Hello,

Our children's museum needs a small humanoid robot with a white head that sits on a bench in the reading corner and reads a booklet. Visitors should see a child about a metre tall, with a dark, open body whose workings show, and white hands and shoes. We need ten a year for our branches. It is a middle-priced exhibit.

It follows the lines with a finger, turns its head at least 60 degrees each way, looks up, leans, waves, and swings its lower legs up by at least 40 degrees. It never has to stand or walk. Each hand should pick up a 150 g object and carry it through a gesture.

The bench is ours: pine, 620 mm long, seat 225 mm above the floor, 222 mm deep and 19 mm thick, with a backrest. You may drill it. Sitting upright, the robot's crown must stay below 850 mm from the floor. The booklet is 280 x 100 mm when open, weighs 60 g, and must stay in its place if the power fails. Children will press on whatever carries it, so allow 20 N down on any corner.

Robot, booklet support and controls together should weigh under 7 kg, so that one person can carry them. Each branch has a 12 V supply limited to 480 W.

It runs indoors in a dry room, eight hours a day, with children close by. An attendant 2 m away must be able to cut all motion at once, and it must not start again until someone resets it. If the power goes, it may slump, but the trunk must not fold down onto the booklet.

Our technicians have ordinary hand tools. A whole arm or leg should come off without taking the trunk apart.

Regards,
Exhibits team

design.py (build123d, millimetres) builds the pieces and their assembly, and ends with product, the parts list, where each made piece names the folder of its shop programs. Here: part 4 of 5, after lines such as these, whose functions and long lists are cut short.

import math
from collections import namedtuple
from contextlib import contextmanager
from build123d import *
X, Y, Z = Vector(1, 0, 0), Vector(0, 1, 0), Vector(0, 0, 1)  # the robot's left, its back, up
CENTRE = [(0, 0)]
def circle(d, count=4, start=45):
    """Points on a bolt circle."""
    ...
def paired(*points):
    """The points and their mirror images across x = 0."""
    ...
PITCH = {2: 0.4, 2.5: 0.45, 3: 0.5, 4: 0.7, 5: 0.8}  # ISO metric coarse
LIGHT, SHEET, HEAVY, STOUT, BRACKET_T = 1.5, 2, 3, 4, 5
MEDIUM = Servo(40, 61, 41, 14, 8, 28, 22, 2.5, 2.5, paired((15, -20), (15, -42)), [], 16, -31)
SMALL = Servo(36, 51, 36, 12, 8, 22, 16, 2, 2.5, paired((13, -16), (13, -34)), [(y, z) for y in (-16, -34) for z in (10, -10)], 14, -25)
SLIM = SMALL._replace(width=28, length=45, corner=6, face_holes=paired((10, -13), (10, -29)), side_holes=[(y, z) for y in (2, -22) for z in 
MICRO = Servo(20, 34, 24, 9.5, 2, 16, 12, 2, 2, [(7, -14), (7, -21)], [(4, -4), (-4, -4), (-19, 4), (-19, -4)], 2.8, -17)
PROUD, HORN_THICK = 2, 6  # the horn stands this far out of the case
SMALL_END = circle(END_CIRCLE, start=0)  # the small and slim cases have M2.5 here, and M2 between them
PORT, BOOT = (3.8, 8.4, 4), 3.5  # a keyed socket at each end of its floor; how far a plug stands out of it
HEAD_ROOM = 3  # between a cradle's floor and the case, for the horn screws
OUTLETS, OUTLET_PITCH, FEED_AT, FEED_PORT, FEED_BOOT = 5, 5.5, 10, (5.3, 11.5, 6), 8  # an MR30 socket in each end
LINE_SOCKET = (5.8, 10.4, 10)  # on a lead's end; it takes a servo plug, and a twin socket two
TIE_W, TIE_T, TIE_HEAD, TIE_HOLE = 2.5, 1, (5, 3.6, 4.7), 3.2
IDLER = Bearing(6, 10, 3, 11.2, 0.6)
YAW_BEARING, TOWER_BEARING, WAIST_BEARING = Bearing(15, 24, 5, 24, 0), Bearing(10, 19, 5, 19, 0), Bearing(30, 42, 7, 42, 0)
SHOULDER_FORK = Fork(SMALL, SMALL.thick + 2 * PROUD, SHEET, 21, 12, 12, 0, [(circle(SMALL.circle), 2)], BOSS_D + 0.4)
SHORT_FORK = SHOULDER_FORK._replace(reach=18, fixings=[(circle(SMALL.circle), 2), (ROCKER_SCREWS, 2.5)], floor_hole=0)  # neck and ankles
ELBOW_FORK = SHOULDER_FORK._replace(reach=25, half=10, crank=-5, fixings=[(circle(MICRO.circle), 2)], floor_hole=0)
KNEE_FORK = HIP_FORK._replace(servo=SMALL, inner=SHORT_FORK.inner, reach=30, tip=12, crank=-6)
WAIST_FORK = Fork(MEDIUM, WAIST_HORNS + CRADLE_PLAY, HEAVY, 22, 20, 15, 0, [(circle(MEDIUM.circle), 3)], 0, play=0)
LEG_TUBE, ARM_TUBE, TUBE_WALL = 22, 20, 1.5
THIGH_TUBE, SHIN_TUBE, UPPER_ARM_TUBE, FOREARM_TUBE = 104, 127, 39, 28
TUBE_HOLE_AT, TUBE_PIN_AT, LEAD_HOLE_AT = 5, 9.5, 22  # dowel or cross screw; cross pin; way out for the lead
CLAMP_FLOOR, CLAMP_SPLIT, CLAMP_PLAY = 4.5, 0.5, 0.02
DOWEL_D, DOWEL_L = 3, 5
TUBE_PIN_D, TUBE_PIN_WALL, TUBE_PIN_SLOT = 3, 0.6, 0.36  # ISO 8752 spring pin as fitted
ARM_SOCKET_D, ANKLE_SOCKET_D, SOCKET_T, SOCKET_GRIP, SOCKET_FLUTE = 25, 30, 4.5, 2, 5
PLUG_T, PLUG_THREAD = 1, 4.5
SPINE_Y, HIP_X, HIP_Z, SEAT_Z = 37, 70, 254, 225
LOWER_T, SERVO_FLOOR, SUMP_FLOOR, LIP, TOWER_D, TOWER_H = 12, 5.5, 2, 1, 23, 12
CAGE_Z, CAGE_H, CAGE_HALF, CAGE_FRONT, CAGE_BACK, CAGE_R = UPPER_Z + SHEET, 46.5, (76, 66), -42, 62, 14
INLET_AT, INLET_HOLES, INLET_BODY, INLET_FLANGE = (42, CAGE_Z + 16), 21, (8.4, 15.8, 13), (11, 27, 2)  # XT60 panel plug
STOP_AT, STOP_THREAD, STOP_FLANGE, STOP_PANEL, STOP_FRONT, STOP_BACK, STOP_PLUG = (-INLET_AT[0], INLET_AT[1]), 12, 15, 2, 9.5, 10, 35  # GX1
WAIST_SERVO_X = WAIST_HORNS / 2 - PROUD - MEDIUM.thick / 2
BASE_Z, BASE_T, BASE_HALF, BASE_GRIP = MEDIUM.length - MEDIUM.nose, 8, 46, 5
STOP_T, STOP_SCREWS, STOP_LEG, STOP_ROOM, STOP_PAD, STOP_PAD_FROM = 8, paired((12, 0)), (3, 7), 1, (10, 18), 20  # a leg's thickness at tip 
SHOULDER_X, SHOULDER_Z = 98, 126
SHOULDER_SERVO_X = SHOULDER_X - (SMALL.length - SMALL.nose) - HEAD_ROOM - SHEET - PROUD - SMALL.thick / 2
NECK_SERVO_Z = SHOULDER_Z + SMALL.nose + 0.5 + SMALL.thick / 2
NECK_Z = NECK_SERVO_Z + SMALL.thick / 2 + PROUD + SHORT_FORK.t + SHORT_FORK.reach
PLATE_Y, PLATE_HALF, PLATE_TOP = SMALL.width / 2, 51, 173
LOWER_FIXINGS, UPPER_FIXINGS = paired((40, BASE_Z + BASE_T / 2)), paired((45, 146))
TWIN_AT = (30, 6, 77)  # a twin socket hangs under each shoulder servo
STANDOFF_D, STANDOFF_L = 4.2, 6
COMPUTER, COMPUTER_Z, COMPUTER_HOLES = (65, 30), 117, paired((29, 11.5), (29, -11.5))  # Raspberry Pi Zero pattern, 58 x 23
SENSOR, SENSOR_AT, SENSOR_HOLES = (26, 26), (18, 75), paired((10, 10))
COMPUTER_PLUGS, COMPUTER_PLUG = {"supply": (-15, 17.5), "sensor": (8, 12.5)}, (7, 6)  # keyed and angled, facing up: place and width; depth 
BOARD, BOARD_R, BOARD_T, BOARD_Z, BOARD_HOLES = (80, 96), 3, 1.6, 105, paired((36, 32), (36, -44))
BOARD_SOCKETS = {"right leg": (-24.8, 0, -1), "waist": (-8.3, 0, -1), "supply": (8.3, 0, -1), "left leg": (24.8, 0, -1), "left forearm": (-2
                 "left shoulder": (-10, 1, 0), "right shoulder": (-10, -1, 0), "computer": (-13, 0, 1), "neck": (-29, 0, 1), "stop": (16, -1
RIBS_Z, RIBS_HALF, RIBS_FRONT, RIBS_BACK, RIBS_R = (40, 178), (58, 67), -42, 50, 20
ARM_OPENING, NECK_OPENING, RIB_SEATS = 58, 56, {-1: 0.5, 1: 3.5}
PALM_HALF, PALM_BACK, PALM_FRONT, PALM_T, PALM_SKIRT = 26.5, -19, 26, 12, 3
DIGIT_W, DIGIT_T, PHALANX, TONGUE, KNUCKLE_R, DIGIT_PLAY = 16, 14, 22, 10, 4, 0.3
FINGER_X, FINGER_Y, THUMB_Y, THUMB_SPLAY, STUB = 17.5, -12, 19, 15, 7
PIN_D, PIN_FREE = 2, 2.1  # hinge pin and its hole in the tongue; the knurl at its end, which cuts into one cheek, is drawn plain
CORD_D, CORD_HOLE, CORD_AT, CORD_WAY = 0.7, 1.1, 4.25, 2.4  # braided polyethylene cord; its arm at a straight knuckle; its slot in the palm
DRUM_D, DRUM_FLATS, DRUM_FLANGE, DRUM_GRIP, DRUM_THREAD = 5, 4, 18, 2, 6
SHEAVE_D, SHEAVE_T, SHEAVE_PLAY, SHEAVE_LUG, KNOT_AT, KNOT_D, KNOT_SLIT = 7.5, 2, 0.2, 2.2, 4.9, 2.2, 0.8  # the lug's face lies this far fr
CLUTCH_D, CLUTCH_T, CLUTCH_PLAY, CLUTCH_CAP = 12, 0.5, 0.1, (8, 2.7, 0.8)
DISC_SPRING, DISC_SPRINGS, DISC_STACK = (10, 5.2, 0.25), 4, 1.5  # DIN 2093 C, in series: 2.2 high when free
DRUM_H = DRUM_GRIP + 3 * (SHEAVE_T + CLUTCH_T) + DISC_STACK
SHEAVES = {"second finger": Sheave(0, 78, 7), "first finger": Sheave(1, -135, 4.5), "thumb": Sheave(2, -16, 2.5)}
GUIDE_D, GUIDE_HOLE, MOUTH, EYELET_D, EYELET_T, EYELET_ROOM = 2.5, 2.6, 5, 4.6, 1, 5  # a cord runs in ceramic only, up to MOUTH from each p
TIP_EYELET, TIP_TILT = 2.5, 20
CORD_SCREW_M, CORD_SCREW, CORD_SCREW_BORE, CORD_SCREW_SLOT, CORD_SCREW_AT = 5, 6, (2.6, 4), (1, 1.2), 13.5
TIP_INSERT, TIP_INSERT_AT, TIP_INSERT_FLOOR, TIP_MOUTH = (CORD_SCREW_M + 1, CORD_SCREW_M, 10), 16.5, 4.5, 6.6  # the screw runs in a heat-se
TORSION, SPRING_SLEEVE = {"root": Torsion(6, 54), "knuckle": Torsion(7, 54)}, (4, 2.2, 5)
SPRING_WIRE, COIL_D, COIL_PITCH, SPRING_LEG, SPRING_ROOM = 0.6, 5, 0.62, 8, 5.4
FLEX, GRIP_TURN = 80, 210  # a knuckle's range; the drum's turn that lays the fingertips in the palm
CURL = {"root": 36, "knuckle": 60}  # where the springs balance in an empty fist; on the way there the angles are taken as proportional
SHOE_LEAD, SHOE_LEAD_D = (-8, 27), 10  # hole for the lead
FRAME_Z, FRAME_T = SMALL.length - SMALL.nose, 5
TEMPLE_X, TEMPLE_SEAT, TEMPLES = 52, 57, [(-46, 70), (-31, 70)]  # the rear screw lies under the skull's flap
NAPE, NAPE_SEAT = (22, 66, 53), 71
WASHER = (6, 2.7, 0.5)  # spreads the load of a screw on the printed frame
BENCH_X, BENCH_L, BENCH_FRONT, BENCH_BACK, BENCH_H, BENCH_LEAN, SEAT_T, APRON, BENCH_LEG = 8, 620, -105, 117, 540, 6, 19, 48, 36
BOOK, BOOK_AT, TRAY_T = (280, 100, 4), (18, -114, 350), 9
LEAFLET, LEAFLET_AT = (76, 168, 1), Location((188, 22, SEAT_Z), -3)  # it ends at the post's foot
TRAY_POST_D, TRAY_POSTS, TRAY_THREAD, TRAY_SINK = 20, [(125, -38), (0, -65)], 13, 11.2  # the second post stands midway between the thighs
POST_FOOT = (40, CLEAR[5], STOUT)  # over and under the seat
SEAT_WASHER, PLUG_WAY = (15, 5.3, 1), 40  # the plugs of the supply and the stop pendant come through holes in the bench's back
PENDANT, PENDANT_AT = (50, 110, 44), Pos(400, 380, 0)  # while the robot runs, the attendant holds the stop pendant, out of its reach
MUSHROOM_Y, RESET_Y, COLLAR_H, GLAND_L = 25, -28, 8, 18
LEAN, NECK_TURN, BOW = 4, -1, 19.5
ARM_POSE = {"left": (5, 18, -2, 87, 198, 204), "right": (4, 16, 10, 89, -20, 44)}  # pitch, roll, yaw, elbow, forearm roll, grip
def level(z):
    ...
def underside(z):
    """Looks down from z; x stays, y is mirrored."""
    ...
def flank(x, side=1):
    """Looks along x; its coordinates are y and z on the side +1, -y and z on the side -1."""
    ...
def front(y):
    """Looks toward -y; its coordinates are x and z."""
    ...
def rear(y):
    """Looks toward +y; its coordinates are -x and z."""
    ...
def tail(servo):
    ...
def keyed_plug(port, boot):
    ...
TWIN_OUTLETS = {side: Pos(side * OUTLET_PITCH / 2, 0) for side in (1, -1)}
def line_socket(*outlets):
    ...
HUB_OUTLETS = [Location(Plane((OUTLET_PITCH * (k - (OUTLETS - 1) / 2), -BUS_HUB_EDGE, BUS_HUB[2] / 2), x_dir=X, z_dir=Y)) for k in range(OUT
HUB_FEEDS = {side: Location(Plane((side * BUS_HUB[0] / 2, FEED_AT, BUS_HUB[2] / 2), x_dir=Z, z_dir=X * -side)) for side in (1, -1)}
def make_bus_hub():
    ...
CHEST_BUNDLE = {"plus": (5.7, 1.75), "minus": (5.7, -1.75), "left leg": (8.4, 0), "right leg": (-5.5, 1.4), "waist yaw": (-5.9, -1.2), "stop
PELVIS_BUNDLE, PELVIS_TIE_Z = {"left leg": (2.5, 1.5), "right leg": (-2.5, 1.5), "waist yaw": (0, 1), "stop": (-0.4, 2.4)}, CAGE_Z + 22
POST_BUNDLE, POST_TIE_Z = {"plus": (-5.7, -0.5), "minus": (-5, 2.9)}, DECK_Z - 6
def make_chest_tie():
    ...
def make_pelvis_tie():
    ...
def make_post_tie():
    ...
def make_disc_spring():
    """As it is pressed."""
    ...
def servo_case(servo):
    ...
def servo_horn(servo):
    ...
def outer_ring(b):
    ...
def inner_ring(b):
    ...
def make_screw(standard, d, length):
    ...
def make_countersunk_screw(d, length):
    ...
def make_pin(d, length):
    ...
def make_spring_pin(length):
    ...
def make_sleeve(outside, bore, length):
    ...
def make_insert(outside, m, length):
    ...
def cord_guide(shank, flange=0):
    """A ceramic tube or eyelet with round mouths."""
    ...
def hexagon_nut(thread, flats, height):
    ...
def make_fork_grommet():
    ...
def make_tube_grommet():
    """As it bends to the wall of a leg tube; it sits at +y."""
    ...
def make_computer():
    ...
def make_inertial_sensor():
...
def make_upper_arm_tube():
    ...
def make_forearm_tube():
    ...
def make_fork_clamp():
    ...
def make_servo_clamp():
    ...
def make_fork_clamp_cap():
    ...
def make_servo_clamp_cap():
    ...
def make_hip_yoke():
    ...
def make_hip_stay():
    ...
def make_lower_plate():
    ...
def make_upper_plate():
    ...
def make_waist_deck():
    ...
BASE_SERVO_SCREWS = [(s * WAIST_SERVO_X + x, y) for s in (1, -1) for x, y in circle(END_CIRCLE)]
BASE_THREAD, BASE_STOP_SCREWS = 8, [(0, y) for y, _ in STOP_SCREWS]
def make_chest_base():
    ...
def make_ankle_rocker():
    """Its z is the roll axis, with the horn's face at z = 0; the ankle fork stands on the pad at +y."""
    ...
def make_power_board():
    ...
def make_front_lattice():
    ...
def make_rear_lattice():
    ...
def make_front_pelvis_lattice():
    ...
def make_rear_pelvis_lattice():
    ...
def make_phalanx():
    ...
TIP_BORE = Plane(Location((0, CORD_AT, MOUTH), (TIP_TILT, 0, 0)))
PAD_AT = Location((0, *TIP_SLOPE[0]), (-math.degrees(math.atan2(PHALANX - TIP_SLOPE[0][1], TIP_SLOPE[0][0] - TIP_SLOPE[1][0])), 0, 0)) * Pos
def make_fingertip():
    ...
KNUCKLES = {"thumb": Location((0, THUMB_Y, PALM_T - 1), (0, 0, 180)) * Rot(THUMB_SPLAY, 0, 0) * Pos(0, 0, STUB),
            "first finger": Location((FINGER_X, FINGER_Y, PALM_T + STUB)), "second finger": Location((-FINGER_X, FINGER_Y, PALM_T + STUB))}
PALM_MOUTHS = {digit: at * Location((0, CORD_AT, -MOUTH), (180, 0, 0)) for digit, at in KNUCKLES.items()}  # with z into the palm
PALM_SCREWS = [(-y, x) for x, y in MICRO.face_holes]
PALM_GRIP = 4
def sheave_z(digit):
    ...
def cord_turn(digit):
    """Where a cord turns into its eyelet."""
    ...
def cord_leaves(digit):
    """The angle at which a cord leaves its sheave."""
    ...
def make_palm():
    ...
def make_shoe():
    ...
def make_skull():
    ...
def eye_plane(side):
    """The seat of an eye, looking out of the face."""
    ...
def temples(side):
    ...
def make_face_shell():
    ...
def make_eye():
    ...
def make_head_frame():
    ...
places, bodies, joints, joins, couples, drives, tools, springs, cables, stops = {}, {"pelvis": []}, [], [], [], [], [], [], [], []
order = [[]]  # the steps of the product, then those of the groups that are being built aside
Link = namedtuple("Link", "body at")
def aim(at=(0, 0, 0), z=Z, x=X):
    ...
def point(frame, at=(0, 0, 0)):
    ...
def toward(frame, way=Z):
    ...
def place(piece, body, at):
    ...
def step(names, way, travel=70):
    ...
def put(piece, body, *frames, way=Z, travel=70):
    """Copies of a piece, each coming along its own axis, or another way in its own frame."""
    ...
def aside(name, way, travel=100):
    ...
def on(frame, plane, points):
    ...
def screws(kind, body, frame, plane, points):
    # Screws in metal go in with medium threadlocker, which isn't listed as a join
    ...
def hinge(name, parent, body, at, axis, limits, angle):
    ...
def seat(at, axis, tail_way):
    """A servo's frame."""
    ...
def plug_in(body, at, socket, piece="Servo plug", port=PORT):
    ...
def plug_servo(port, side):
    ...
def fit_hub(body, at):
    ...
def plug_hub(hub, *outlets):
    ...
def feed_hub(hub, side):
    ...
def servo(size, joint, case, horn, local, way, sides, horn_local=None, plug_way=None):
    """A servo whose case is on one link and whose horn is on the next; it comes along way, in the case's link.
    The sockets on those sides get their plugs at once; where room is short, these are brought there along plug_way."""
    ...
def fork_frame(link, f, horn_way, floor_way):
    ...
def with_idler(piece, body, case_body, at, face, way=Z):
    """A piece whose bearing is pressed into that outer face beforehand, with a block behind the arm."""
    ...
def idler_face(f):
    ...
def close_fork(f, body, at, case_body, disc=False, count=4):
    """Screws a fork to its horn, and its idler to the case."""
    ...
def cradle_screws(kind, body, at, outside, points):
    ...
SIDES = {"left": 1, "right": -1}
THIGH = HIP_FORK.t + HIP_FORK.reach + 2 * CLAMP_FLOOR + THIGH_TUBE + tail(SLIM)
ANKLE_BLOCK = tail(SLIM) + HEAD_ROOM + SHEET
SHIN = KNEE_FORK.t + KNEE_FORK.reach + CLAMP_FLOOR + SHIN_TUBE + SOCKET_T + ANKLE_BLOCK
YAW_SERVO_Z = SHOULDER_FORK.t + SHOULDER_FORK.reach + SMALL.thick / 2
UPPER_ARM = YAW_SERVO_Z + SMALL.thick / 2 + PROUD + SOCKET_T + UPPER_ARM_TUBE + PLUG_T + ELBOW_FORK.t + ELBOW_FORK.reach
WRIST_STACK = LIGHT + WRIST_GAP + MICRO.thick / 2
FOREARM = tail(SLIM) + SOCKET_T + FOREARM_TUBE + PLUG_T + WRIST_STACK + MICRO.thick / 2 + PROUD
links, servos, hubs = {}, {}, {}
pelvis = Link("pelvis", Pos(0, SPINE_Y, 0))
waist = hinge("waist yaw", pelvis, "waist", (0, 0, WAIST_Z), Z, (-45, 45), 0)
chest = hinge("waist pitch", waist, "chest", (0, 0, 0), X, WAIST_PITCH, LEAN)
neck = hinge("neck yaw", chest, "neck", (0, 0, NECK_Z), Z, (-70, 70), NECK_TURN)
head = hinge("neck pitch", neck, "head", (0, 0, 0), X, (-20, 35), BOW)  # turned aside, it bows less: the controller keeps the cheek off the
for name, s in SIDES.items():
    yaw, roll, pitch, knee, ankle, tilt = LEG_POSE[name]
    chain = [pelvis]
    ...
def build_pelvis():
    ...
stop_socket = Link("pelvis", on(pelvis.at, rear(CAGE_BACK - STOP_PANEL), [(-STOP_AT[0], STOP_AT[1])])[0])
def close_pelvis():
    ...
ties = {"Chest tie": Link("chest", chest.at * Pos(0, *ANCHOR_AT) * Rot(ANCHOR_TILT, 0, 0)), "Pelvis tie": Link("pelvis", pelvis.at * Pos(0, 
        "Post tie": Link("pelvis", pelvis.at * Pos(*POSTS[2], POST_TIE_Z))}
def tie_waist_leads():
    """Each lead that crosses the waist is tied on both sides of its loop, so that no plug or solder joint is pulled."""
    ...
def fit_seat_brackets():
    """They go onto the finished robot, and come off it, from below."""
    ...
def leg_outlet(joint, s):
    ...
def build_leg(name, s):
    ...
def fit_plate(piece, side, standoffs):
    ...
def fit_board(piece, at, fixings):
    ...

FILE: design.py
def build_chest(fork_at):
    base = chest.at
    with aside("chest", toward(waist.at), 80):
        put("Chest base", "chest", base * Pos(0, 0, BASE_Z))
        for name, s in SIDES.items():
            servos[name, "waist pitch"] = servo("Medium", "waist pitch", chest, waist, seat((s * WAIST_SERVO_X, 0, 0), X * s, Z), -Z, [-s])
        screws("Screw M2.5x10", "chest", base, level(BASE_Z + BASE_GRIP), BASE_SERVO_SCREWS)
        at = base * aim((-STOP_T / 2, 0, 0), X, Y)
        with aside("waist stop", toward(base, Y)):
            stop, = put("Waist stop", "chest", at)
            for angle, seat_ in STOP_PADS.items():
                pad, = put("Stop pad", "chest", at * seat_, travel=20)
                joins.append([pad, stop, "glue"])
                stops.append({"joint": "waist pitch", "at": angle - LEAN, "between": [pad, "Stop lug-1"]})
        screws("Button screw M3x12", "chest", base, level(BASE_Z + BASE_GRIP), BASE_STOP_SCREWS)
        hubs["waist"] = fit_hub("chest", base * aim((0, 0, BASE_Z + BASE_T), Z, -X))
        plug_hub(hubs["waist"], 1, 2, 3)
        feed_hub(hubs["waist"], 1)
        hold_servos = fit_plate("Rear plate", 1, REAR_STANDOFFS)
        for name, s in SIDES.items():
            servos[name, "shoulder pitch"] = servo("Shoulder", f"{name} shoulder pitch", chest, links[name, "arm"][0], seat((s * SHOULDER_SERVO_X, 0, SHOULDER_Z), X * s, -Z), -Y, [s],
                                                   seat((s * (SHOULDER_SERVO_X - SHOULDER_X), 0, 0), X * s, -Z), plug_way=-Y)
        with aside("neck servo", toward(base, -Y)):
            servos["neck yaw"] = servo("Small", "neck yaw", chest, neck, seat((0, 0, NECK_SERVO_Z), Z, X), -Y, [1, -1], seat((0, 0, NECK_SERVO_Z - NECK_Z), Z, X))
        hold_servos()
        for name, s in SIDES.items():
            twin = links[name, "twin socket"] = Link("chest", base * aim((s * TWIN_AT[0], *TWIN_AT[1:]), X * s, Y))
            socket, = put("Twin socket", "chest", twin.at, travel=30)
            for outlet_ in TWIN_OUTLETS.values():
                plug_in("chest", twin.at * outlet_, socket)
        put("Chest post", "chest", *on(base, front(PLATE_Y), UPPER_FIXINGS))
        fit_plate("Front plate", -1, FRONT_STANDOFFS)()
        boards = PLATE_Y + STANDOFF_L
        fit_board("Power board", on(base, rear(boards), [(0, BOARD_Z)])[0], BOARD_HOLES)
        fit_board("Computer", on(base, front(-boards), [(0, COMPUTER_Z)])[0], COMPUTER_HOLES)
        at = on(base, front(-boards), [SENSOR_AT])[0]
        step([place("Inertial sensor", "chest", at), place("Sensor header", "chest", at)], toward(at), 30)
        screws("Button screw M2.5x6", "chest", at, level(BOARD_T), SENSOR_HOLES)
    for side in (1, -1):
        screws("Screw M2.5x8", "waist", fork_at * Pos(0, 0, WAIST_FORK.t + WAIST_FORK.reach), flank(WAIST_FORK.inner / 2 + WAIST_FORK.t, side), circle(MEDIUM.circle))


def close_chest():
    for side, piece, kind in ((1, "Rear lattice", "Button screw M3x35"), (-1, "Front lattice", "Button screw M3x30")):
        put(piece, "chest", chest.at, way=Y * side, travel=60)
        screws(kind, "chest", chest.at, (rear(RIBS_BACK) if side > 0 else front(RIBS_FRONT)).offset(-RIB_SEATS[side]), LOWER_FIXINGS + UPPER_FIXINGS)

def build_segment(piece, link):
    """A phalanx with its guide, or a fingertip with its eyelet, pad, insert and the cord's screw."""
    segment, = put(piece, link.body, link.at)
    if piece == "Phalanx":
        joins.append([put("Cord guide", link.body, link.at * Pos(0, CORD_AT, MOUTH), travel=25)[0], segment, "glue"])
        return segment
    bore = link.at * Location(TIP_BORE)
    joins.append([put("Tip eyelet", link.body, bore, travel=25)[0], segment, "glue"])
    joins.append([put("Finger pad", link.body, link.at * PAD_AT, travel=10)[0], segment, "glue"])
    joins.append([put("Tip insert", link.body, bore * Pos(0, 0, TIP_INSERT_AT), travel=25)[0], segment, "press"])
    put("Cord screw", link.body, bore * Pos(0, 0, CORD_SCREW_AT), travel=25)
    return segment


def build_digits(name, hand, palm_at, palm):
    for digit, root in KNUCKLES.items():
        link, at, carrier, chain = Link(hand.body, palm_at), root, palm, []
        for k, (piece, kind) in enumerate((("Phalanx", "root"), ("Phalanx", "knuckle"), ("Fingertip", "knuckle")), 1):
            joint, pin_at, pin_body = f"{name} {digit} {k}", link.at * at, link.body
            link = hinge(joint, link, f"{name} {digit} segment {k}", at, -X, (0, FLEX), knuckle_angle(name, kind))
            with aside(f"{joint} spring", toward(pin_at), 15):
                spring, = put(f"{name.capitalize()} {kind} spring", pin_body, pin_at)
                put("Spring sleeve", pin_body, pin_at * aim((-SPRING_SLEEVE[2] / 2, 0, 0), X, Y), travel=10)
            tips = [point(pin_at * leg, (0, 0, SPRING_LEG)) for leg in spring_legs(name, kind)]
            springs.append({"copy": spring, "from": [pin_body, tips[0]], "to": [link.body, tips[1]]})
            with aside(link.body, toward(link.at), 15):
                segment = build_segment(piece, link)
            pin, = put("Finger pin", pin_body, pin_at * aim((-DIGIT_W / 2, 0, 0), X, Y), way=Z if digit != "second finger" else -Z, travel=20)
            joins.append([pin, carrier, "press"])
            couples.append({"follows": joint, "drive": f"{name} grip", "ratio": round(CURL[kind] / GRIP_TURN, 4), "cable": True})
            at, carrier = Pos(0, 0, PHALANX), segment
            chain.append(link)
        links[name, digit] = [Link(hand.body, palm_at * root), *chain]


def tube_end(body, tube_, at, flange_t, d=ARM_TUBE):
    joins.append([put(f"Spring pin {TUBE_PIN_D}x{d}", body, *on(at, rear(d / 2), [(0, flange_t + TUBE_PIN_AT)]), travel=30)[0], tube_, "press"])
    screws("Button screw M3x10", body, at, flank(d / 2), [(0, flange_t + TUBE_HOLE_AT)])


def arm_tube(link, piece, length, z):
    """A socket on the face at z, and the tube on it; gives the tube, and the frame of the plug at its far end."""
    top = link.at * aim((0, 0, z), -Z, Y)
    put("Arm socket", link.body, top)
    screws("Screw M2x6", link.body, top, level(SOCKET_GRIP), circle(SMALL.circle))
    tube_, = put(piece, link.body, top * Rot(0, 0, -90) * Pos(0, 0, SOCKET_T))
    tube_end(link.body, tube_, top, SOCKET_T)
    return tube_, top * Pos(0, 0, SOCKET_T + length + PLUG_T) * Rot(180, 0, 0)


def build_clutch(body, face):
    horn = face * Pos(0, 0, PROUD)
    put("Drum", body, horn)
    screws("Countersunk screw M2x6", body, horn, level(DRUM_GRIP), circle(MICRO.circle))
    for digit, sheave in SHEAVES.items():
        put("Cord sheave", body, face * Pos(0, 0, sheave_z(digit)) * Rot(0, 0, sheave.angle), travel=20)
        put("Clutch washer", body, face * Pos(0, 0, sheave_z(digit) + SHEAVE_T), travel=20)
    for k in range(DISC_SPRINGS):
        at = horn * Pos(0, 0, DRUM_H - DISC_STACK + (k + k % 2) * DISC_STACK / DISC_SPRINGS)
        step([place("Disc spring", body, at * Rot(180 * (k % 2), 0, 0))], toward(horn), 20)
    put("Clutch cap", body, horn * Pos(0, 0, DRUM_H), travel=20)
    screws("Button screw M2.5x6", body, horn, level(DRUM_H + CLUTCH_CAP[2]), CENTRE)


PALM_EYELETS = {"second finger": "Long eyelet", "first finger": "Palm eyelet", "thumb": "Tip eyelet"}


def build_forearm(name, upper, forearm, hand, drum):
    with aside(forearm.body, toward(forearm.at, -Z), 50):
        servos[name, "elbow"] = servo("Slim", f"{name} elbow", forearm, upper, seat((0, 0, 0), -X, -Z), Z, [1, -1], seat((0, ELBOW_FORK.crank, -UPPER_ARM), -X, -Z))
        tube_, plug = arm_tube(forearm, "Forearm tube", FOREARM_TUBE, -tail(SLIM))
        at = forearm.at * aim((0, 0, WRIST_STACK + MICRO.thick / 2 + PROUD - FOREARM), -Z, X)
        with aside(f"{name} wrist cradle", toward(at), 30):
            put("Arm plug", forearm.body, plug)
            put("Wrist cradle", forearm.body, at)
            screws("Screw M2x5", forearm.body, at, level(LIGHT), circle(MICRO.circle))
        tube_end(forearm.body, tube_, plug, PLUG_T)
        local = seat((0, 0, MICRO.thick / 2 + PROUD), -Z, Y)
        servos[name, "forearm roll"] = servo("Micro", f"{name} forearm roll", forearm, hand, Pos(0, 0, -FOREARM) * local, -Z, [-1, 1], local, plug_way=X)
        cradle_screws("Screw M2x5", forearm.body, at, MICRO.width / 2 + LIGHT, WRIST_TAB_HOLES)
        at = hand.at * aim(z=-Z, x=Y)
        put("Wrist cradle", hand.body, at)
        screws("Screw M2x5", hand.body, at, level(LIGHT), circle(MICRO.circle))
        servos[name, "grip"] = servo("Micro", f"{name} grip", hand, drum, seat((0, 0, -WRIST_STACK), -Z, -X), -Z, [SIDES[name]])
        cradle_screws("Screw M2x5", hand.body, at, MICRO.width / 2 + LIGHT, WRIST_TAB_HOLES)
        face = aim((0, 0, -WRIST_STACK - MICRO.thick / 2), -Z, -X)
        build_clutch(drum.body, drum.at * face)
        with aside(f"{name} palm", toward(hand.at * face), 70):
            palm, = put("Palm", hand.body, hand.at * face)
            for digit, mouth in PALM_MOUTHS.items():
                joins.append([put(PALM_EYELETS[digit], hand.body, hand.at * face * mouth, travel=18)[0], palm, "glue"])
        screws("Screw M2x8", hand.body, hand.at * face, level(PALM_GRIP), PALM_SCREWS)
        build_digits(name, hand, hand.at * face, palm)
        links[name, "palm"] = Link(hand.body, hand.at * face)
        tools.append({"on": palm, "at": point(hand.at * face, (0, 0, PALM_T + STUB + PHALANX)), "payload_kg": 0.15})


def build_arm(name, s):
    shoulder, root, upper, forearm, hand, drum = links[name, "arm"]
    cradle_at = shoulder.at * aim((-s * (tail(SMALL) + HEAD_ROOM + SHEET), 0, 0), X * s, Z)
    put("Shoulder cradle", shoulder.body, cradle_at)
    screws("Screw M2x6", shoulder.body, cradle_at, level(SHEET), circle(SMALL.circle))
    with aside(f"{name} arm", toward(cradle_at), 60):
        servos[name, "arm yaw"] = servo("Slim", f"{name} arm yaw", root, upper, seat((0, 0, -YAW_SERVO_Z), -Z, Y), Z, [1])
        at = fork_frame(root, SHOULDER_FORK, -Y, -Z)
        with_idler("Shoulder fork", root.body, shoulder.body, at, idler_face(SHOULDER_FORK))
        screws("Screw M2x6", root.body, at, level(SHEET), circle(SMALL.circle))
        servos[name, "shoulder roll"] = servo("Shoulder", f"{name} shoulder roll", shoulder, root, seat((0, 0, 0), -Y, X * -s), Z, [-s])
        close_fork(SHOULDER_FORK, root.body, at, shoulder.body, disc=True)
        tube_, plug = arm_tube(upper, "Upper arm tube", UPPER_ARM_TUBE, -YAW_SERVO_Z - SMALL.thick / 2 - PROUD)
        at = fork_frame(Link(upper.body, upper.at * Pos(0, ELBOW_FORK.crank, -UPPER_ARM)), ELBOW_FORK, -X, Z)
        with aside(f"{name} elbow fork", toward(at), 30):
            put("Arm plug", upper.body, plug)
            with_idler("Elbow fork", upper.body, forearm.body, at, idler_face(ELBOW_FORK))
            screws("Screw M2x6", upper.body, at, level(SHEET), circle(MICRO.circle))
        tube_end(upper.body, tube_, plug, PLUG_T)
        build_forearm(name, upper, forearm, hand, drum)
        close_fork(ELBOW_FORK, upper.body, at, forearm.body, disc=True)
    cradle_screws("Screw M2.5x6", shoulder.body, cradle_at, SMALL.width / 2 + SHEET, SHOULDER_TAB_HOLES)
    plug_servo(servos[name, "shoulder roll"], s)


def build_head():
    at = fork_frame(neck, SHORT_FORK, -X, -Z)
    with_idler("Short fork", "neck", "head", at, idler_face(SHORT_FORK))
    screws("Screw M2x6", "neck", at, level(SHEET), circle(SMALL.circle))
    servos["neck pitch"] = servo("Small", "neck pitch", head, neck, seat((0, 0, 0), -X, Z), Z, [1])
    close_fork(SHORT_FORK, "neck", at, "head")
    put("Head frame", "head", head.at)
    put("Washer", "head", *on(head.at, level(FRAME_Z + FRAME_T), SMALL_END))
    screws("Screw M2.5x10", "head", head.at, level(FRAME_Z + FRAME_T + WASHER[2]), SMALL_END)
    with aside("face", toward(head.at, -Y), 60):
        face, = put("Face", "head", head.at)
        for side in (1, -1):
            joins.append([put("Eye", "head", head.at * Location(eye_plane(side)), way=-Z, travel=20)[0], face, "glue"])
    for side in (1, -1):
        screws("Tapping screw 2.2x13", "head", head.at, flank(TEMPLE_SEAT, side), temples(side))
    put("Skull", "head", head.at, travel=140)
    screws("Tapping screw 2.9x13", "head", head.at, rear(NAPE_SEAT), paired((NAPE[0], NAPE[2])))


UNDER_SEAT = SEAT_Z - SEAT_T
bench, = put("Bench", "pelvis", Pos(BENCH_X, 0, 0))
with aside("robot", list(Z), 500):
    waist_fork_at = build_pelvis()
    for name, s in SIDES.items():
        build_leg(name, s)
    build_chest(waist_fork_at)
    close_pelvis()
    tie_waist_leads()
    for name, s in SIDES.items():
        build_arm(name, s)
    close_chest()
    build_head()
    fit_seat_brackets()
put("Large washer", "pelvis", *on(Location(), level(UNDER_SEAT - SEAT_WASHER[2]), BENCH_BOLTS), way=-Z)
screws("Screw M5x25", "pelvis", Location(), underside(UNDER_SEAT - SEAT_WASHER[2]), [(x, -y) for x, y in BENCH_BOLTS])
put("Post foot", "pelvis", *on(Location(), level(SEAT_Z), TRAY_POSTS), travel=10)
with aside("tray", list(-Y), 250):
    put("Tray post", "pelvis", *on(Location(), level(SEAT_Z + POST_FOOT[2]), TRAY_POSTS))
    put("Tray arm", "pelvis", *TRAY_ARMS)
    screws("Countersunk screw M5x16", "pelvis", Location(), level(BOOK_AT[2] - TRAY_T), TRAY_POSTS)
    tray, = put("Book tray", "pelvis", Pos(*BOOK_AT) * Pos(0, 0, -TRAY_T))
    screws("Countersunk screw M5x16", "pelvis", Pos(*BOOK_AT), level(0), TRAY_HOLES)
put("Post foot", "pelvis", *on(Location(), level(UNDER_SEAT - POST_FOOT[2]), TRAY_POSTS), way=-Z)
screws("Screw M5x35", "pelvis", Location(), underside(UNDER_SEAT - POST_FOOT[2]), [(x, -y) for x, y in TRAY_POSTS])
put("Stop plug", "pelvis", stop_socket.at)
step([place("Stop pendant", "pelvis", PENDANT_AT), *(place(piece, "pelvis", PENDANT_AT * Pos(0, y, PENDANT[2] + COLLAR_H)) for piece, y in (("Stop button head", MUSHROOM_Y), ("Reset button", RESET_Y)))], list(Z))
joins.append([put("Leaflet", "pelvis", LEAFLET_AT, way=X, travel=200)[0], bench, "rests"])
joins.append([put("Booklet", "pelvis", Pos(*BOOK_AT), way=-Y, travel=200)[0], tray, "rests"])
book_strap = place("Book strap", "pelvis", Pos(*BOOK_AT))
order[-1].append({"put": [book_strap], "in_place": "tied"})
joins.append([book_strap, tray, "tie"])


# ---------------------------------------------------------------- leads and cords

# thickness, finish, cores
SLEEVED, FLAT, RIBBON, WIDE_RIBBON = (3, "black rubber", 3), (2, "black rubber", 3), (1.2, "black rubber", 4), (1.2, "black rubber", 6)
HEAVY_WIRE, PENDANT_LEAD, CORD = (3.4, "black rubber", 1), (5, "black rubber", 4), (CORD_D, "white plastic", 0)


def via(link, *points, s=1, origin=(0, 0, 0), along=None):
    """Points of a lead's way on a link; s mirrors them, along gives their direction."""
    return [(link.body, Vector(point(link.at * Pos(*origin), (s * x, y, z))), along and Vector(toward(link.at, along))) for x, y, z in points]


def out_of(body, at, boot=BOOT):
    """From a plug straight out of its boot."""
    return via(Link(body, at), (0, 0, -boot), (0, 0, -boot - 1))


def upright(key, side):
    """From the plug on that side straight out of a servo's back."""
    port = servos[key]
    return out_of(port.body, port.at * Pos(side * port.socket_x, 0))


def lying(key, side, run):
    """From the plug on that side along a servo's channel, inward or outward, until it is run from the middle."""
    port = servos[key]
    return via(port, (port.socket_x + math.copysign(PORT[0] / 2, run - port.socket_x), 0, -2), (run, 0, -2), s=side)


def tail_of(socket):
    """From the back of a socket that hangs in a lead."""
    return via(socket, (0, 0, LINE_SOCKET[2]), (0, 0, LINE_SOCKET[2] + 1))


def outlet(name, k):
    return out_of(hubs[name].body, hubs[name].at * HUB_OUTLETS[k])


def feed(name, side):
    return out_of(hubs[name].body, hubs[name].at * HUB_FEEDS[side], FEED_BOOT)


def tied(piece, at):
    """Down through a tie."""
    return via(ties[piece], (*at, TIE_W / 2), (*at, -TIE_W / 2), along=-Z)


def board_socket(name, pin=0):
    along, out_x, out_z = BOARD_SOCKETS[name]
    x, z = out_x * BOARD[0] / 2 or along + pin, BOARD_Z + (out_z * BOARD[1] / 2 or along)
    y = PLATE_Y + STANDOFF_L + BOARD_T + 3
    return via(chest, (x, y, z), (x + 2 * out_x, y, z + 2 * out_z))


def lead(kind, start, way, end):
    points = start + way + end[::-1]
    runs = [b[1] - a[1] for a, b in zip(points, points[1:])]
    smooth = [runs[0], runs[0], *(a * (b.length / a.length) + b * (a.length / b.length) for a, b in zip(runs[1:], runs[2:-1])), runs[-1], runs[-1]]
    through = [[body, [round(v, 2) for v in at], [round(v, 3) for v in (given or way).normalized()]] for (body, at, given), way in zip(points, smooth)]
    cables.append({"d": kind[0], "finish": kind[1], "cores": kind[2], "through": through})


def down_the_tube(link, crank, length, block, beside=0):
    """From inside the tube out through its wall."""
    hole = block + CLAMP_FLOOR + LEAD_HOLE_AT
    return via(link, (beside, 0, hole + 35), (beside, 0, hole + 8), (beside, 10.2, hole), origin=(0, crank, -length))


def round_the_block(link, crank, length, block):
    """From the tube's wall round the clamp or cradle to the servo."""
    return via(link, (3, 20, block + CLAMP_FLOOR + LEAD_HOLE_AT - 7.5), (11, 24, 33), (15, 19, 22), origin=(0, crank, -length))


def wire_leg(name, s):
    yoke, hip, thigh, shin, ankle, foot = links[name, "leg"]
    yaw, roll, pitch, knee, bend, tilt = ((name, j) for j in ("hip yaw", "hip roll", "hip pitch", "knee", "ankle pitch", "ankle roll"))
    hub, socket = lambda joint: outlet(name, leg_outlet(joint, s)), links[name, "knee socket"]
    lead(SLEEVED, board_socket(f"{name} leg"), via(chest, (18, 33, 41), s=s) + tied("Chest tie", CHEST_BUNDLE[f"{name} leg"]) + via(chest, (18, 64, 17), (39, 86, 7), s=s)
         + via(pelvis, (39, 90, 379), (12, 71, 366), s=s) + tied("Pelvis tie", PELVIS_BUNDLE[f"{name} leg"])
         + via(pelvis, (5, 69, 325), (4, 61, 277), (11, 71, 267), (21, 82, 278), (22, 80, 298), s=s), feed(name, s))
    lead(FLAT, hub("hip yaw"), via(yoke, (17, 79, 25), (30, 76, 32), (32, 68, 48), (22, 66, 61), s=s) + via(pelvis, (72, 62, 321), (64, 53, 331), (63, 42, 348), (64, 30, 359), s=s), lying(yaw, s, 16.5))
    lead(FLAT, hub("hip roll"), via(yoke, (11, 79, 21), (27, 77, 20), (28, 72.5, 28), s=s), lying(roll, -s, 20))
    lead(FLAT, hub("hip pitch"), via(yoke, (-18, 78, 25), (-31, 72, 32), (-35, 57, 43), (-34, 40, 42), s=s) + via(hip, (-36, 23, 26), (-40, 6, 19), (-37, -9, 27), s=s), upright(pitch, s))
    # The knee's and the ankle's lead run side by side round the hip and down the thigh
    into_thigh = lambda beside: via(thigh, (beside - 4 * s, -25, -44), (beside - 2 * s, -10, -41), (beside, 0, -52), (beside, 0, -65)) + down_the_tube(thigh, 0, THIGH, tail(SLIM), beside)
    lead(FLAT, hub("knee"), via(yoke, (-14, 78, 23), (-29, 65, 23), (-34, 44, 11), s=s) + via(hip, (-35, 18, 13), (-33, -10, 24), (-25, -33, 40), (-11, -44, 41), s=s)
         + into_thigh(-1.1) + round_the_block(thigh, 0, THIGH, tail(SLIM)), lying(knee, 1, 13))
    lead(FLAT, hub("ankle pitch"), via(yoke, (-12, 79, 20), (-30, 66, 20), (-34, 44, 8), s=s) + via(hip, (-35, 18, 10), (-33, -10, 21), (-25, -32, 37), (-9, -47, 37), s=s)
         + into_thigh(1.1) + via(thigh, (6, 19, 58), (19, 16, 55), (24, 1, 46), origin=(0, 0, -THIGH)), tail_of(socket))
    lead(FLAT, out_of(*socket), via(thigh, (23, -8, 11), (17, -19, 0), origin=(0, 0, -THIGH)) + via(shin, (12, -19, -8), (2, -11, -20), (0, -6, -31), (0, -6, -44))
         + down_the_tube(shin, KNEE_FORK.crank, SHIN, ANKLE_BLOCK) + round_the_block(shin, KNEE_FORK.crank, SHIN, ANKLE_BLOCK), lying(bend, 1, 13))
    lead(FLAT, upright(bend, -1), via(shin, (26, -3, 21), (26, 10, 17), (25, 21, 6), origin=(0, KNEE_FORK.crank, -SHIN)) + via(ankle, (16, 31, -4))
         + via(foot, (-5, 30, 28), (*SHOE_LEAD, 13), (-14, 23, 5), (-23, 12, 3), (-24, -12, 3), (-17, -36, -1), (-3, -50, -3), (12, -48, -3)), upright(tilt, 1))


def wire_arm(name, s):
    shoulder, root, upper, forearm, hand, drum = links[name, "arm"]
    pitch, roll, yaw, elbow, twist, grip = ((name, j) for j in ("shoulder pitch", "shoulder roll", "arm yaw", "elbow", "forearm roll", "grip"))
    twin = links[name, "twin socket"]
    lead(FLAT, board_socket(f"{name} shoulder"), via(chest, (52, 23, 92), (52, 10, 81), s=s), tail_of(twin))
    lead(FLAT, out_of(twin.body, twin.at * TWIN_OUTLETS[s]), via(chest, (16, 9, 83), (9, 13, 92), s=s), upright(pitch, s))
    lead(SLEEVED, out_of(twin.body, twin.at * TWIN_OUTLETS[-s]), via(chest, (16, -6, 76), (23, -15, 77), (44, -11, 80), (60, -6, 79), (77, 1, 67), (81, 19, 71), s=s) + via(shoulder, (-23, 23, -36), s=s),
         lying(roll, s, 20))
    if s > 0:  # its slack arches over the left shoulder
        lead(FLAT, lying(roll, -s, 18), via(shoulder, (-17, 15, 29), (2, 15, 29), (18, 18, 15)) + via(root, (25, 21, -4), (23, 21, -19)), lying(yaw, 1, 13))
    else:
        lead(FLAT, upright(roll, -s), via(shoulder, (22, 27, 13), (10, 34, 5)) + via(root, (12, 33, -9), (20, 27, -17)), lying(yaw, 1, 13))
    # This lead hangs free, long enough for the raised arm: a deep loop on the left, a loose turn in the armpit on the right.
    if s > 0:
        slack = via(chest, (65, 6, 35), (68, 18, -5)) + via(pelvis, (88, 20, 345), (103, 14, 316), (107, 12, 266), (122, 2, 244), (138, -8, 264), (130, -12, 322))
    else:
        slack = via(chest, (67, 4, 36), (70, 16, 18), (72, 35, 23), (74, 39, 44), (76, 23, 55), (76, 9, 38), (73, 17, -5), s=s) + via(pelvis, (88, 20, 345), (102, 6, 328), s=s)
    lead(SLEEVED, board_socket(f"{name} forearm"), via(chest, (51, 22, 76), (54, 10, 67), (63, 4, 59), s=s) + slack
         + via(forearm, (-2, 44, -12), (12, 25, -20)), lying(elbow, -1, 13))
    lead(FLAT, upright(elbow, 1), via(forearm, (26, -6, -29), (20, 7, -45), (11, 17, -58)), upright(twist, 1))
    lead(FLAT, upright(twist, -1), via(forearm, (-8, 16, -62), (-19, 12, -64), (-22 if s < 0 else -12, -6 if s < 0 else -20, -76)) + via(hand, (-21 if s < 0 else -12, s * 19, 3)), lying(grip, s, 9))


def thread_digit(name, digit):
    """The cord, from its knot in the sheave to the one in the fingertip's screw."""
    palm, drum, (root, *segments, tip) = links[name, "palm"], links[name, "arm"][-1], links[name, digit]
    sheave, eyelet, z = SHEAVES[digit], cord_turn(digit), sheave_z(digit) + SHEAVE_T / 2
    lug = sheave.angle - ARM_POSE[name][-1]
    wound = (cord_leaves(digit) - sheave.angle) % 360 - KNOT_LEAD + ARM_POSE[name][-1]
    count = math.ceil(wound / 60)
    on_sheave = via(Link(drum.body, palm.at * Rot(0, 0, lug)), (KNOT_AT, 0, z))
    on_sheave += [p for k in range(count + 1) for p in via(Link(palm.body if k else drum.body, palm.at * Rot(0, 0, lug + KNOT_LEAD + wound * k / count)), (CORD_R, 0, z), along=Y)]
    way = via(palm, (0.9 * eyelet.X, 0.9 * eyelet.Y, z), along=Vector(toward(Rot(0, 0, cord_leaves(digit)), Y)))
    way += via(root, (0, CORD_AT, -MOUTH - sheave.eyelet - EYELET_T / 2), (0, CORD_AT, -MOUTH), along=Z)
    way += [p for segment in segments for p in via(segment, (0, CORD_AT, MOUTH), (0, CORD_AT, PHALANX - MOUTH), along=Z)]
    lead(CORD, on_sheave, way, via(Link(tip.body, tip.at * Location(TIP_BORE)), (0, 0, CORD_SCREW_AT - CORD_SCREW_BORE[1]), (0, 0, 0)))


def computer_plug(name):
    x, y, z = COMPUTER_PLUGS[name][0], -PLATE_Y - STANDOFF_L - BOARD_T - COMPUTER_PLUG[1] / 2, COMPUTER_Z + COMPUTER[1] / 2
    return via(chest, (x, y, z), (x, y, z + 4))


def wire_trunk():
    # Between their ties, the loops behind the waist are long enough for the trunk on its stop and turned to the end of its range
    inlet = lambda dz: via(pelvis, (0, 0, 0), (-2, -2, 0), origin=(INLET_AT[0], CAGE_BACK - INLET_BODY[2], INLET_AT[1] + dz))
    lead(HEAVY_WIRE, board_socket("supply", 3.6), via(chest, (12, 35, 42)) + tied("Chest tie", CHEST_BUNDLE["plus"]) + via(chest, (14, 67, 17), (21, 87, 3))
         + via(pelvis, (29, 77, 389), (18, 55, 374)) + via(ties["Post tie"], (*POST_BUNDLE["plus"], 0), along=Vector(0.2, -0.2, -1)) + via(pelvis, (25, 45, 350), (35, 44, 347)), inlet(3.6))
    lead(HEAVY_WIRE, board_socket("supply", -3.6), via(chest, (9, 32, 41)) + tied("Chest tie", CHEST_BUNDLE["minus"]) + via(chest, (11, 62, 14), (15, 85, 0))
         + via(pelvis, (22, 79, 385), (21, 57, 372)) + via(ties["Post tie"], (*POST_BUNDLE["minus"], 0), along=Vector(0.2, -0.2, -1)) + via(pelvis, (21, 52, 350), (29, 44.5, 341)), inlet(-3.6))
    lead(SLEEVED, board_socket("waist"), via(chest, (-11, 34, 46), (-33, 34, 43), (-50, 17, 50), (-48, -3, 58)), feed("waist", 1))
    for (name, s), k in zip(SIDES.items(), (1, 3)):
        lead(FLAT, outlet("waist", k), via(chest, (5.5, 18, 60), (6, 23.4, 54), (8, 26, 45), (8.5, 26, 35), s=s), lying((name, "waist pitch"), -s, 20))
    lead(FLAT, outlet("waist", 2), via(chest, (0, 18, 59), (-2, 23.4, 54), (-4, 30, 46)) + tied("Chest tie", CHEST_BUNDLE["waist yaw"])
         + via(chest, (-8, 63, 11), (-25, 87, 1)) + via(pelvis, (-22, 93, 373), (-3, 74, 364)) + tied("Pelvis tie", PELVIS_BUNDLE["waist yaw"])
         + via(pelvis, (0, 68, 325), (0, 54, 305), (-2, 37, 308), (1, 32, 319)), lying("waist yaw", -1, 10))
    lead(FLAT, board_socket("neck"), via(chest, (-18, 30, 166), (10, 24, 167), (25, 22.5, 155), (25, 22, 146.5)), lying("neck yaw", 1, 16.5))
    # A loop inside the head pays out as it turns to the left and looks up
    lead(FLAT, lying("neck yaw", -1, 20), via(chest, (26, -29, 150), (19, -26, 166), (15, -18, 179)) + via(neck, (25, -12, -13), (30, 6, 2))
         + via(head, (43, 10, 10), (46, 16, 22), (38, 14, 30)), upright("neck pitch", 1))
    lead(WIDE_RIBBON, board_socket("computer"), via(chest, (-15, 20, 162), (-16, -18, 158), (-15, -28, 147)), computer_plug("supply"))
    sensor_x, sensor_y = SENSOR_AT[0] - 8.75, -PLATE_Y - STANDOFF_L - BOARD_T - 6
    lead(RIBBON, via(chest, (sensor_x, sensor_y + 5, SENSOR_AT[1] - 9.5), (sensor_x, sensor_y - 0.5, SENSOR_AT[1] - 9.5)),
         via(chest, (7, -37.5, 69), (1, -35, 85), (0, -34, 112), (-3, -35, 135), (3, -31, 142)), computer_plug("sensor"))
    lead(RIBBON, board_socket("stop"), via(chest, (-49, 32, 117), (-45, 36, 95), (-33, 39, 67), (-23, 38, 39)) + tied("Chest tie", CHEST_BUNDLE["stop"]) + via(chest, (-16, 56, 6), (-41, 76, -4))
         + via(pelvis, (-43, 84, 376), (-14, 76, 362)) + tied("Pelvis tie", PELVIS_BUNDLE["stop"]) + via(pelvis, (-5, 67, 341), (-16, 57, 337), (-24, 45, 339), (-38, 43, 343)),
         via(stop_socket, (0, 0, -STOP_BACK), (0, 0, -STOP_BACK - 1)))
    # The rest of the pendant's 3 m lead lies coiled behind the bench
    gland = [(0, -PENDANT[1] / 2 - GLAND_L - run, PENDANT[2] / 2) for run in (0, 5)]
    lead(PENDANT_LEAD, via(stop_socket, (0, 0, STOP_PLUG), (0, 0, STOP_PLUG + 35)), via(pelvis, (-42, 170, 325), (-35, 223, 200), (-20, 273, 50), (40, 320, 6), (220, 300, 5), (360, 230, 10)),
         via(Link("pelvis", PENDANT_AT), *gland))


wire_trunk()
for name, s in SIDES.items():
    wire_leg(name, s)
    wire_arm(name, s)
    for digit in KNUCKLES:
        thread_digit(name, digit)


def each(piece, shape):
    return [at * shape for at in places[piece]]


def bought_threads(found):
    """Tapped holes (face, points, thread, depth) in the form that the product lists them."""
    return [{"male": False, "d": m, "pitch": PITCH[m], "from": point(at), "to": point(at, (0, 0, -deep))} for plane, points, m, deep in found for at in on(Location(), plane, points)]


if __name__ == "__main__":
    assembly = Compound(children=[
        *each("Bench", make_bench()),  # Bench
        *each("Post foot", make_post_foot()),  # Post foot
        *each("Tray post", make_tray_post()),  # Tray post
        *each("Tray arm", make_tray_arm()),  # Tray arm
        *each("Book tray", make_book_tray()),  # Book tray
        *each("Booklet", make_booklet()),  # Booklet
        *each("Book strap", make_book_strap()),  # Book strap
        *each("Leaflet", make_leaflet()),  # Leaflet
        *each("Lower plate", make_lower_plate()),  # Lower plate
        *each("Left seat bracket", make_left_seat_bracket()),  # Left seat bracket
        *each("Right seat bracket", make_right_seat_bracket()),  # Right seat bracket
        *each("Yaw outer ring", outer_ring(YAW_BEARING)),  # Yaw outer ring
        *each("Yaw inner ring", inner_ring(YAW_BEARING)),  # Yaw inner ring
        *each("Yaw shaft", make_yaw_shaft()),  # Yaw shaft
        *each("Plate dowel", make_pin(DOWEL_D, LOWER_T + SHEET)),  # Plate dowel
        *each("Tower outer ring", outer_ring(TOWER_BEARING)),  # Tower outer ring
        *each("Tower inner ring", inner_ring(TOWER_BEARING)),  # Tower inner ring
        *each("Upper plate", make_upper_plate()),  # Upper plate
        *each("Small servo case", servo_case(SMALL)),  # Small servo case
        *each("Small servo horn", servo_horn(SMALL)),  # Small servo horn
        *each("Yaw gear", make_yaw_gear()),  # Yaw gear
        *each("Shoulder servo case", servo_case(SMALL)),  # Shoulder servo case
        *each("Shoulder servo horn", servo_horn(SMALL)),  # Shoulder servo horn
        *each("Medium servo case", servo_case(MEDIUM)),  # Medium servo case
        *each("Medium servo horn", servo_horn(MEDIUM)),  # Medium servo horn
        *each("Deck post", make_deck_post()),  # Deck post
        *each("Waist deck", make_waist_deck()),  # Waist deck
        *each("Waist outer ring", outer_ring(WAIST_BEARING)),  # Waist outer ring
        *each("Waist inner ring", inner_ring(WAIST_BEARING)),  # Waist inner ring
        *each("Bearing retainer", make_bearing_retainer()),  # Bearing retainer
        *each("Coupling driver", make_coupling_driver()),  # Coupling driver
        *each("Coupling slider", make_coupling_slider()),  # Coupling slider
        *each("Hip yoke", make_hip_yoke()),  # Hip yoke
        *each("Hip cradle", make_hip_cradle()),  # Hip cradle
        *each("Hip stay", make_hip_stay()),  # Hip stay
        *each("Hip fork", make_hip_fork()),  # Hip fork
        *each("Knee fork", make_knee_fork()),  # Knee fork
        *each("Leg servo case", servo_case(SLIM)),  # Leg servo case
        *each("Leg servo horn", servo_horn(SLIM)),  # Leg servo horn
        *each("Slim servo case", servo_case(SLIM)),  # Slim servo case
        *each("Slim servo horn", servo_horn(SLIM)),  # Slim servo horn
        *each("Fork clamp", make_fork_clamp()),  # Fork clamp

        *each("Fork grommet", make_fork_grommet()),  # Fork grommet
        *each("Tube grommet", make_tube_grommet()),  # Tube grommet
        *each("Ankle socket", make_ankle_socket()),  # Ankle socket
        *each("Ankle cradle", make_ankle_cradle()),  # Ankle cradle
        *each("Dowel", make_pin(DOWEL_D, DOWEL_L)),  # Dowel
        *each("Thigh tube", make_thigh_tube()),  # Thigh tube
        *each("Fork clamp cap", make_fork_clamp_cap()),  # Fork clamp cap
        *each("Servo clamp", make_servo_clamp()),  # Servo clamp
        *each("Servo clamp cap", make_servo_clamp_cap()),  # Servo clamp cap
        *each("Idler outer ring", outer_ring(IDLER)),  # Idler outer ring
        *each("Idler inner ring", inner_ring(IDLER)),  # Idler inner ring
        *each("Idler cap", make_idler_cap()),  # Idler cap
        *each("Shin tube", make_shin_tube()),  # Shin tube
        *each("Micro servo case", servo_case(MICRO)),  # Micro servo case
        *each("Micro servo horn", servo_horn(MICRO)),  # Micro servo horn
        *each("Ankle rocker", make_ankle_rocker()),  # Ankle rocker
        *each("Foot plate", make_foot_plate()),  # Foot plate
        *each("Shoe", make_shoe()),  # Shoe
        *each("Sole", make_sole()),  # Sole
        *each("Short fork", make_short_fork()),  # Short fork
        *each("Horn disc", make_horn_disc()),  # Horn disc
        *each("Front pelvis lattice", make_front_pelvis_lattice()),  # Front pelvis lattice
        *each("Rear pelvis lattice", make_rear_pelvis_lattice()),  # Rear pelvis lattice
        *each("Power inlet", make_inlet()),  # Power inlet
        *each("Waist hub", make_waist_hub()),  # Waist hub
        *each("Hub collar", make_hub_collar()),  # Hub collar
        *each("Waist fork", make_waist_fork()),  # Waist fork
        *each("Stop lug", make_stop_lug()),  # Stop lug
        *each("Waist stop", make_waist_stop()),  # Waist stop
        *each("Stop pad", make_stop_pad()),  # Stop pad
        *each("Chest base", make_chest_base()),  # Chest base
        *each("Rear plate", make_rear_plate()),  # Rear plate
        *each("Standoff", make_sleeve(STANDOFF_D, 2.5, STANDOFF_L)),  # Standoff
        *each("Servo plug", keyed_plug(PORT, BOOT)),  # Servo plug
        *each("Feed plug", keyed_plug(FEED_PORT, FEED_BOOT)),  # Feed plug
        *each("Line socket", line_socket(Location())),  # Line socket
        *each("Twin socket", line_socket(*TWIN_OUTLETS.values())),  # Twin socket
        *each("Bus hub", make_bus_hub()),  # Bus hub
        *each("Chest tie", make_chest_tie()),  # Chest tie
        *each("Pelvis tie", make_pelvis_tie()),  # Pelvis tie
        *each("Post tie", make_post_tie()),  # Post tie
        *each("Chest post", make_chest_post()),  # Chest post
        *each("Front plate", make_front_plate()),  # Front plate
        *each("Power board", make_power_board()),  # Power board
        *each("Computer", make_computer()),  # Computer
        *each("Inertial sensor", make_inertial_sensor()),  # Inertial sensor
        *each("Sensor header", make_sensor_header()),  # Sensor header
        *each("Shoulder cradle", make_shoulder_cradle()),  # Shoulder cradle
        *each("Shoulder fork", make_shoulder_fork()),  # Shoulder fork
        *each("Arm socket", make_arm_socket()),  # Arm socket
        *each("Upper arm tube", make_upper_arm_tube()),  # Upper arm tube
        *each("Arm plug", make_arm_plug()),  # Arm plug
        *each("Elbow fork", make_elbow_fork()),  # Elbow fork
        *each("Forearm tube", make_forearm_tube()),  # Forearm tube
        *each("Wrist cradle", make_wrist_cradle()),  # Wrist cradle
        *each("Drum", make_drum()),  # Drum
        *each("Cord sheave", make_cord_sheave()),  # Cord sheave
        *each("Clutch washer", make_clutch_washer()),  # Clutch washer
        *each("Disc spring", make_disc_spring()),  # Disc spring
        *each("Clutch cap", make_sleeve(*CLUTCH_CAP)),  # Clutch cap
        *each("Palm", make_palm()),  # Palm
        *each("Phalanx", make_phalanx()),  # Phalanx
        *each("Finger pin", make_pin(PIN_D, DIGIT_W)),  # Finger pin
        *each("Fingertip", make_fingertip()),  # Fingertip
        *each("Finger pad", make_finger_pad()),  # Finger pad
        *each("Left root spring", torsion_spring("left", "root")),  # Left root spring
        *each("Left knuckle spring", torsion_spring("left", "knuckle")),  # Left knuckle spring
        *each("Right root spring", torsion_spring("right", "root")),  # Right root spring
        *each("Right knuckle spring", torsion_spring("right", "knuckle")),  # Right knuckle spring
        *each("Spring sleeve", make_sleeve(*SPRING_SLEEVE)),  # Spring sleeve
        *each("Long eyelet", cord_guide(SHEAVES["second finger"].eyelet, EYELET_T)),  # Long eyelet
        *each("Palm eyelet", cord_guide(SHEAVES["first finger"].eyelet, EYELET_T)),  # Palm eyelet
        *each("Cord guide", cord_guide(PHALANX - 2 * MOUTH)),  # Cord guide
        *each("Tip eyelet", cord_guide(TIP_EYELET, EYELET_T)),  # Tip eyelet
        *each("Tip insert", make_insert(*TIP_INSERT)),  # Tip insert
        *each("Cord screw", make_cord_screw()),  # Cord screw
        *each("Rear lattice", make_rear_lattice()),  # Rear lattice
        *each("Stop pendant", make_stop_pendant()),  # Stop pendant
        *each("Stop button head", make_stop_head()),  # Stop button head
        *each("Reset button", make_reset_button()),  # Reset button
        *each("Stop plug", make_stop_plug()),  # Stop plug
        *each("Stop socket", make_stop_socket()),  # Stop socket
        *each("Stop socket nut", hexagon_nut(STOP_THREAD, 14, 2)),  # Stop socket nut
        *each("Front lattice", make_front_lattice()),  # Front lattice
        *each("Head frame", make_head_frame()),  # Head frame
        *each("Face", make_face_shell()),  # Face
        *each("Eye", make_eye()),  # Eye
        *each("Skull", make_skull()),  # Skull
        *each("Washer", make_sleeve(*WASHER)),  # Washer
        *each("Large washer", make_sleeve(*SEAT_WASHER)),  # Large washer
        *each("Spring pin 3x20", make_spring_pin(ARM_TUBE)),  # Spring pin 3x20
        *each("Spring pin 3x22", make_spring_pin(LEG_TUBE)),  # Spring pin 3x22
        *each("Button screw M2.5x6", make_screw("ISO7380", 2.5, 6)),  # Button screw M2.5x6
        *each("Button screw M3x6", make_screw("ISO7380", 3, 6)),  # Button screw M3x6
        *each("Button screw M3x8", make_screw("ISO7380", 3, 8)),  # Button screw M3x8
        *each("Button screw M3x10", make_screw("ISO7380", 3, 10)),  # Button screw M3x10
        *each("Button screw M3x12", make_screw("ISO7380", 3, 12)),  # Button screw M3x12
        *each("Button screw M3x30", make_screw("ISO7380", 3, 30)),  # Button screw M3x30
        *each("Button screw M3x35", make_screw("ISO7380", 3, 35)),  # Button screw M3x35
        *each("Screw M2x5", make_screw("ISO4762", 2, 5)),  # Screw M2x5
        *each("Screw M2x6", make_screw("ISO4762", 2, 6)),  # Screw M2x6
        *each("Screw M2x8", make_screw("ISO4762", 2, 8)),  # Screw M2x8
        *each("Screw M2.5x6", make_screw("ISO4762", 2.5, 6)),  # Screw M2.5x6
        *each("Screw M2.5x8", make_screw("ISO4762", 2.5, 8)),  # Screw M2.5x8
        *each("Screw M2.5x10", make_screw("ISO4762", 2.5, 10)),  # Screw M2.5x10
        *each("Screw M2.5x12", make_screw("ISO4762", 2.5, 12)),  # Screw M2.5x12
        *each("Screw M3x16", make_screw("ISO4762", 3, 16)),  # Screw M3x16
        *each("Screw M4x10", make_screw("ISO4762", 4, 10)),  # Screw M4x10
        *each("Screw M4x30", make_screw("ISO4762", 4, 30)),  # Screw M4x30
        *each("Screw M5x25", make_screw("ISO4762", 5, 25)),  # Screw M5x25
        *each("Screw M5x35", make_screw("ISO4762", 5, 35)),  # Screw M5x35
        *each("Countersunk screw M2x6", make_countersunk_screw(2, 6)),  # Countersunk screw M2x6
        *each("Countersunk screw M3x10", make_countersunk_screw(3, 10)),  # Countersunk screw M3x10
        *each("Countersunk screw M5x16", make_countersunk_screw(5, 16)),  # Countersunk screw M5x16
        *each("Tapping screw 2.2x6.5", make_screw("TAPPING", 2.2, 6.5)),  # Tapping screw 2.2x6.5
        *each("Tapping screw 2.2x13", make_screw("TAPPING", 2.2, 13)),  # Tapping screw 2.2x13
        *each("Tapping screw 2.9x13", make_screw("TAPPING", 2.9, 13)),  # Tapping screw 2.9x13
    ])

    BLACK, GRAPHITE, WHITE, LATTICE = "#17191b anodised aluminium", "#33393d anodised aluminium", "#efebe4 plastic", "#3a4446 plastic"
    SHEET_METAL, BAR_METAL = "aluminium 5052-H32", "aluminium 6061-T6"
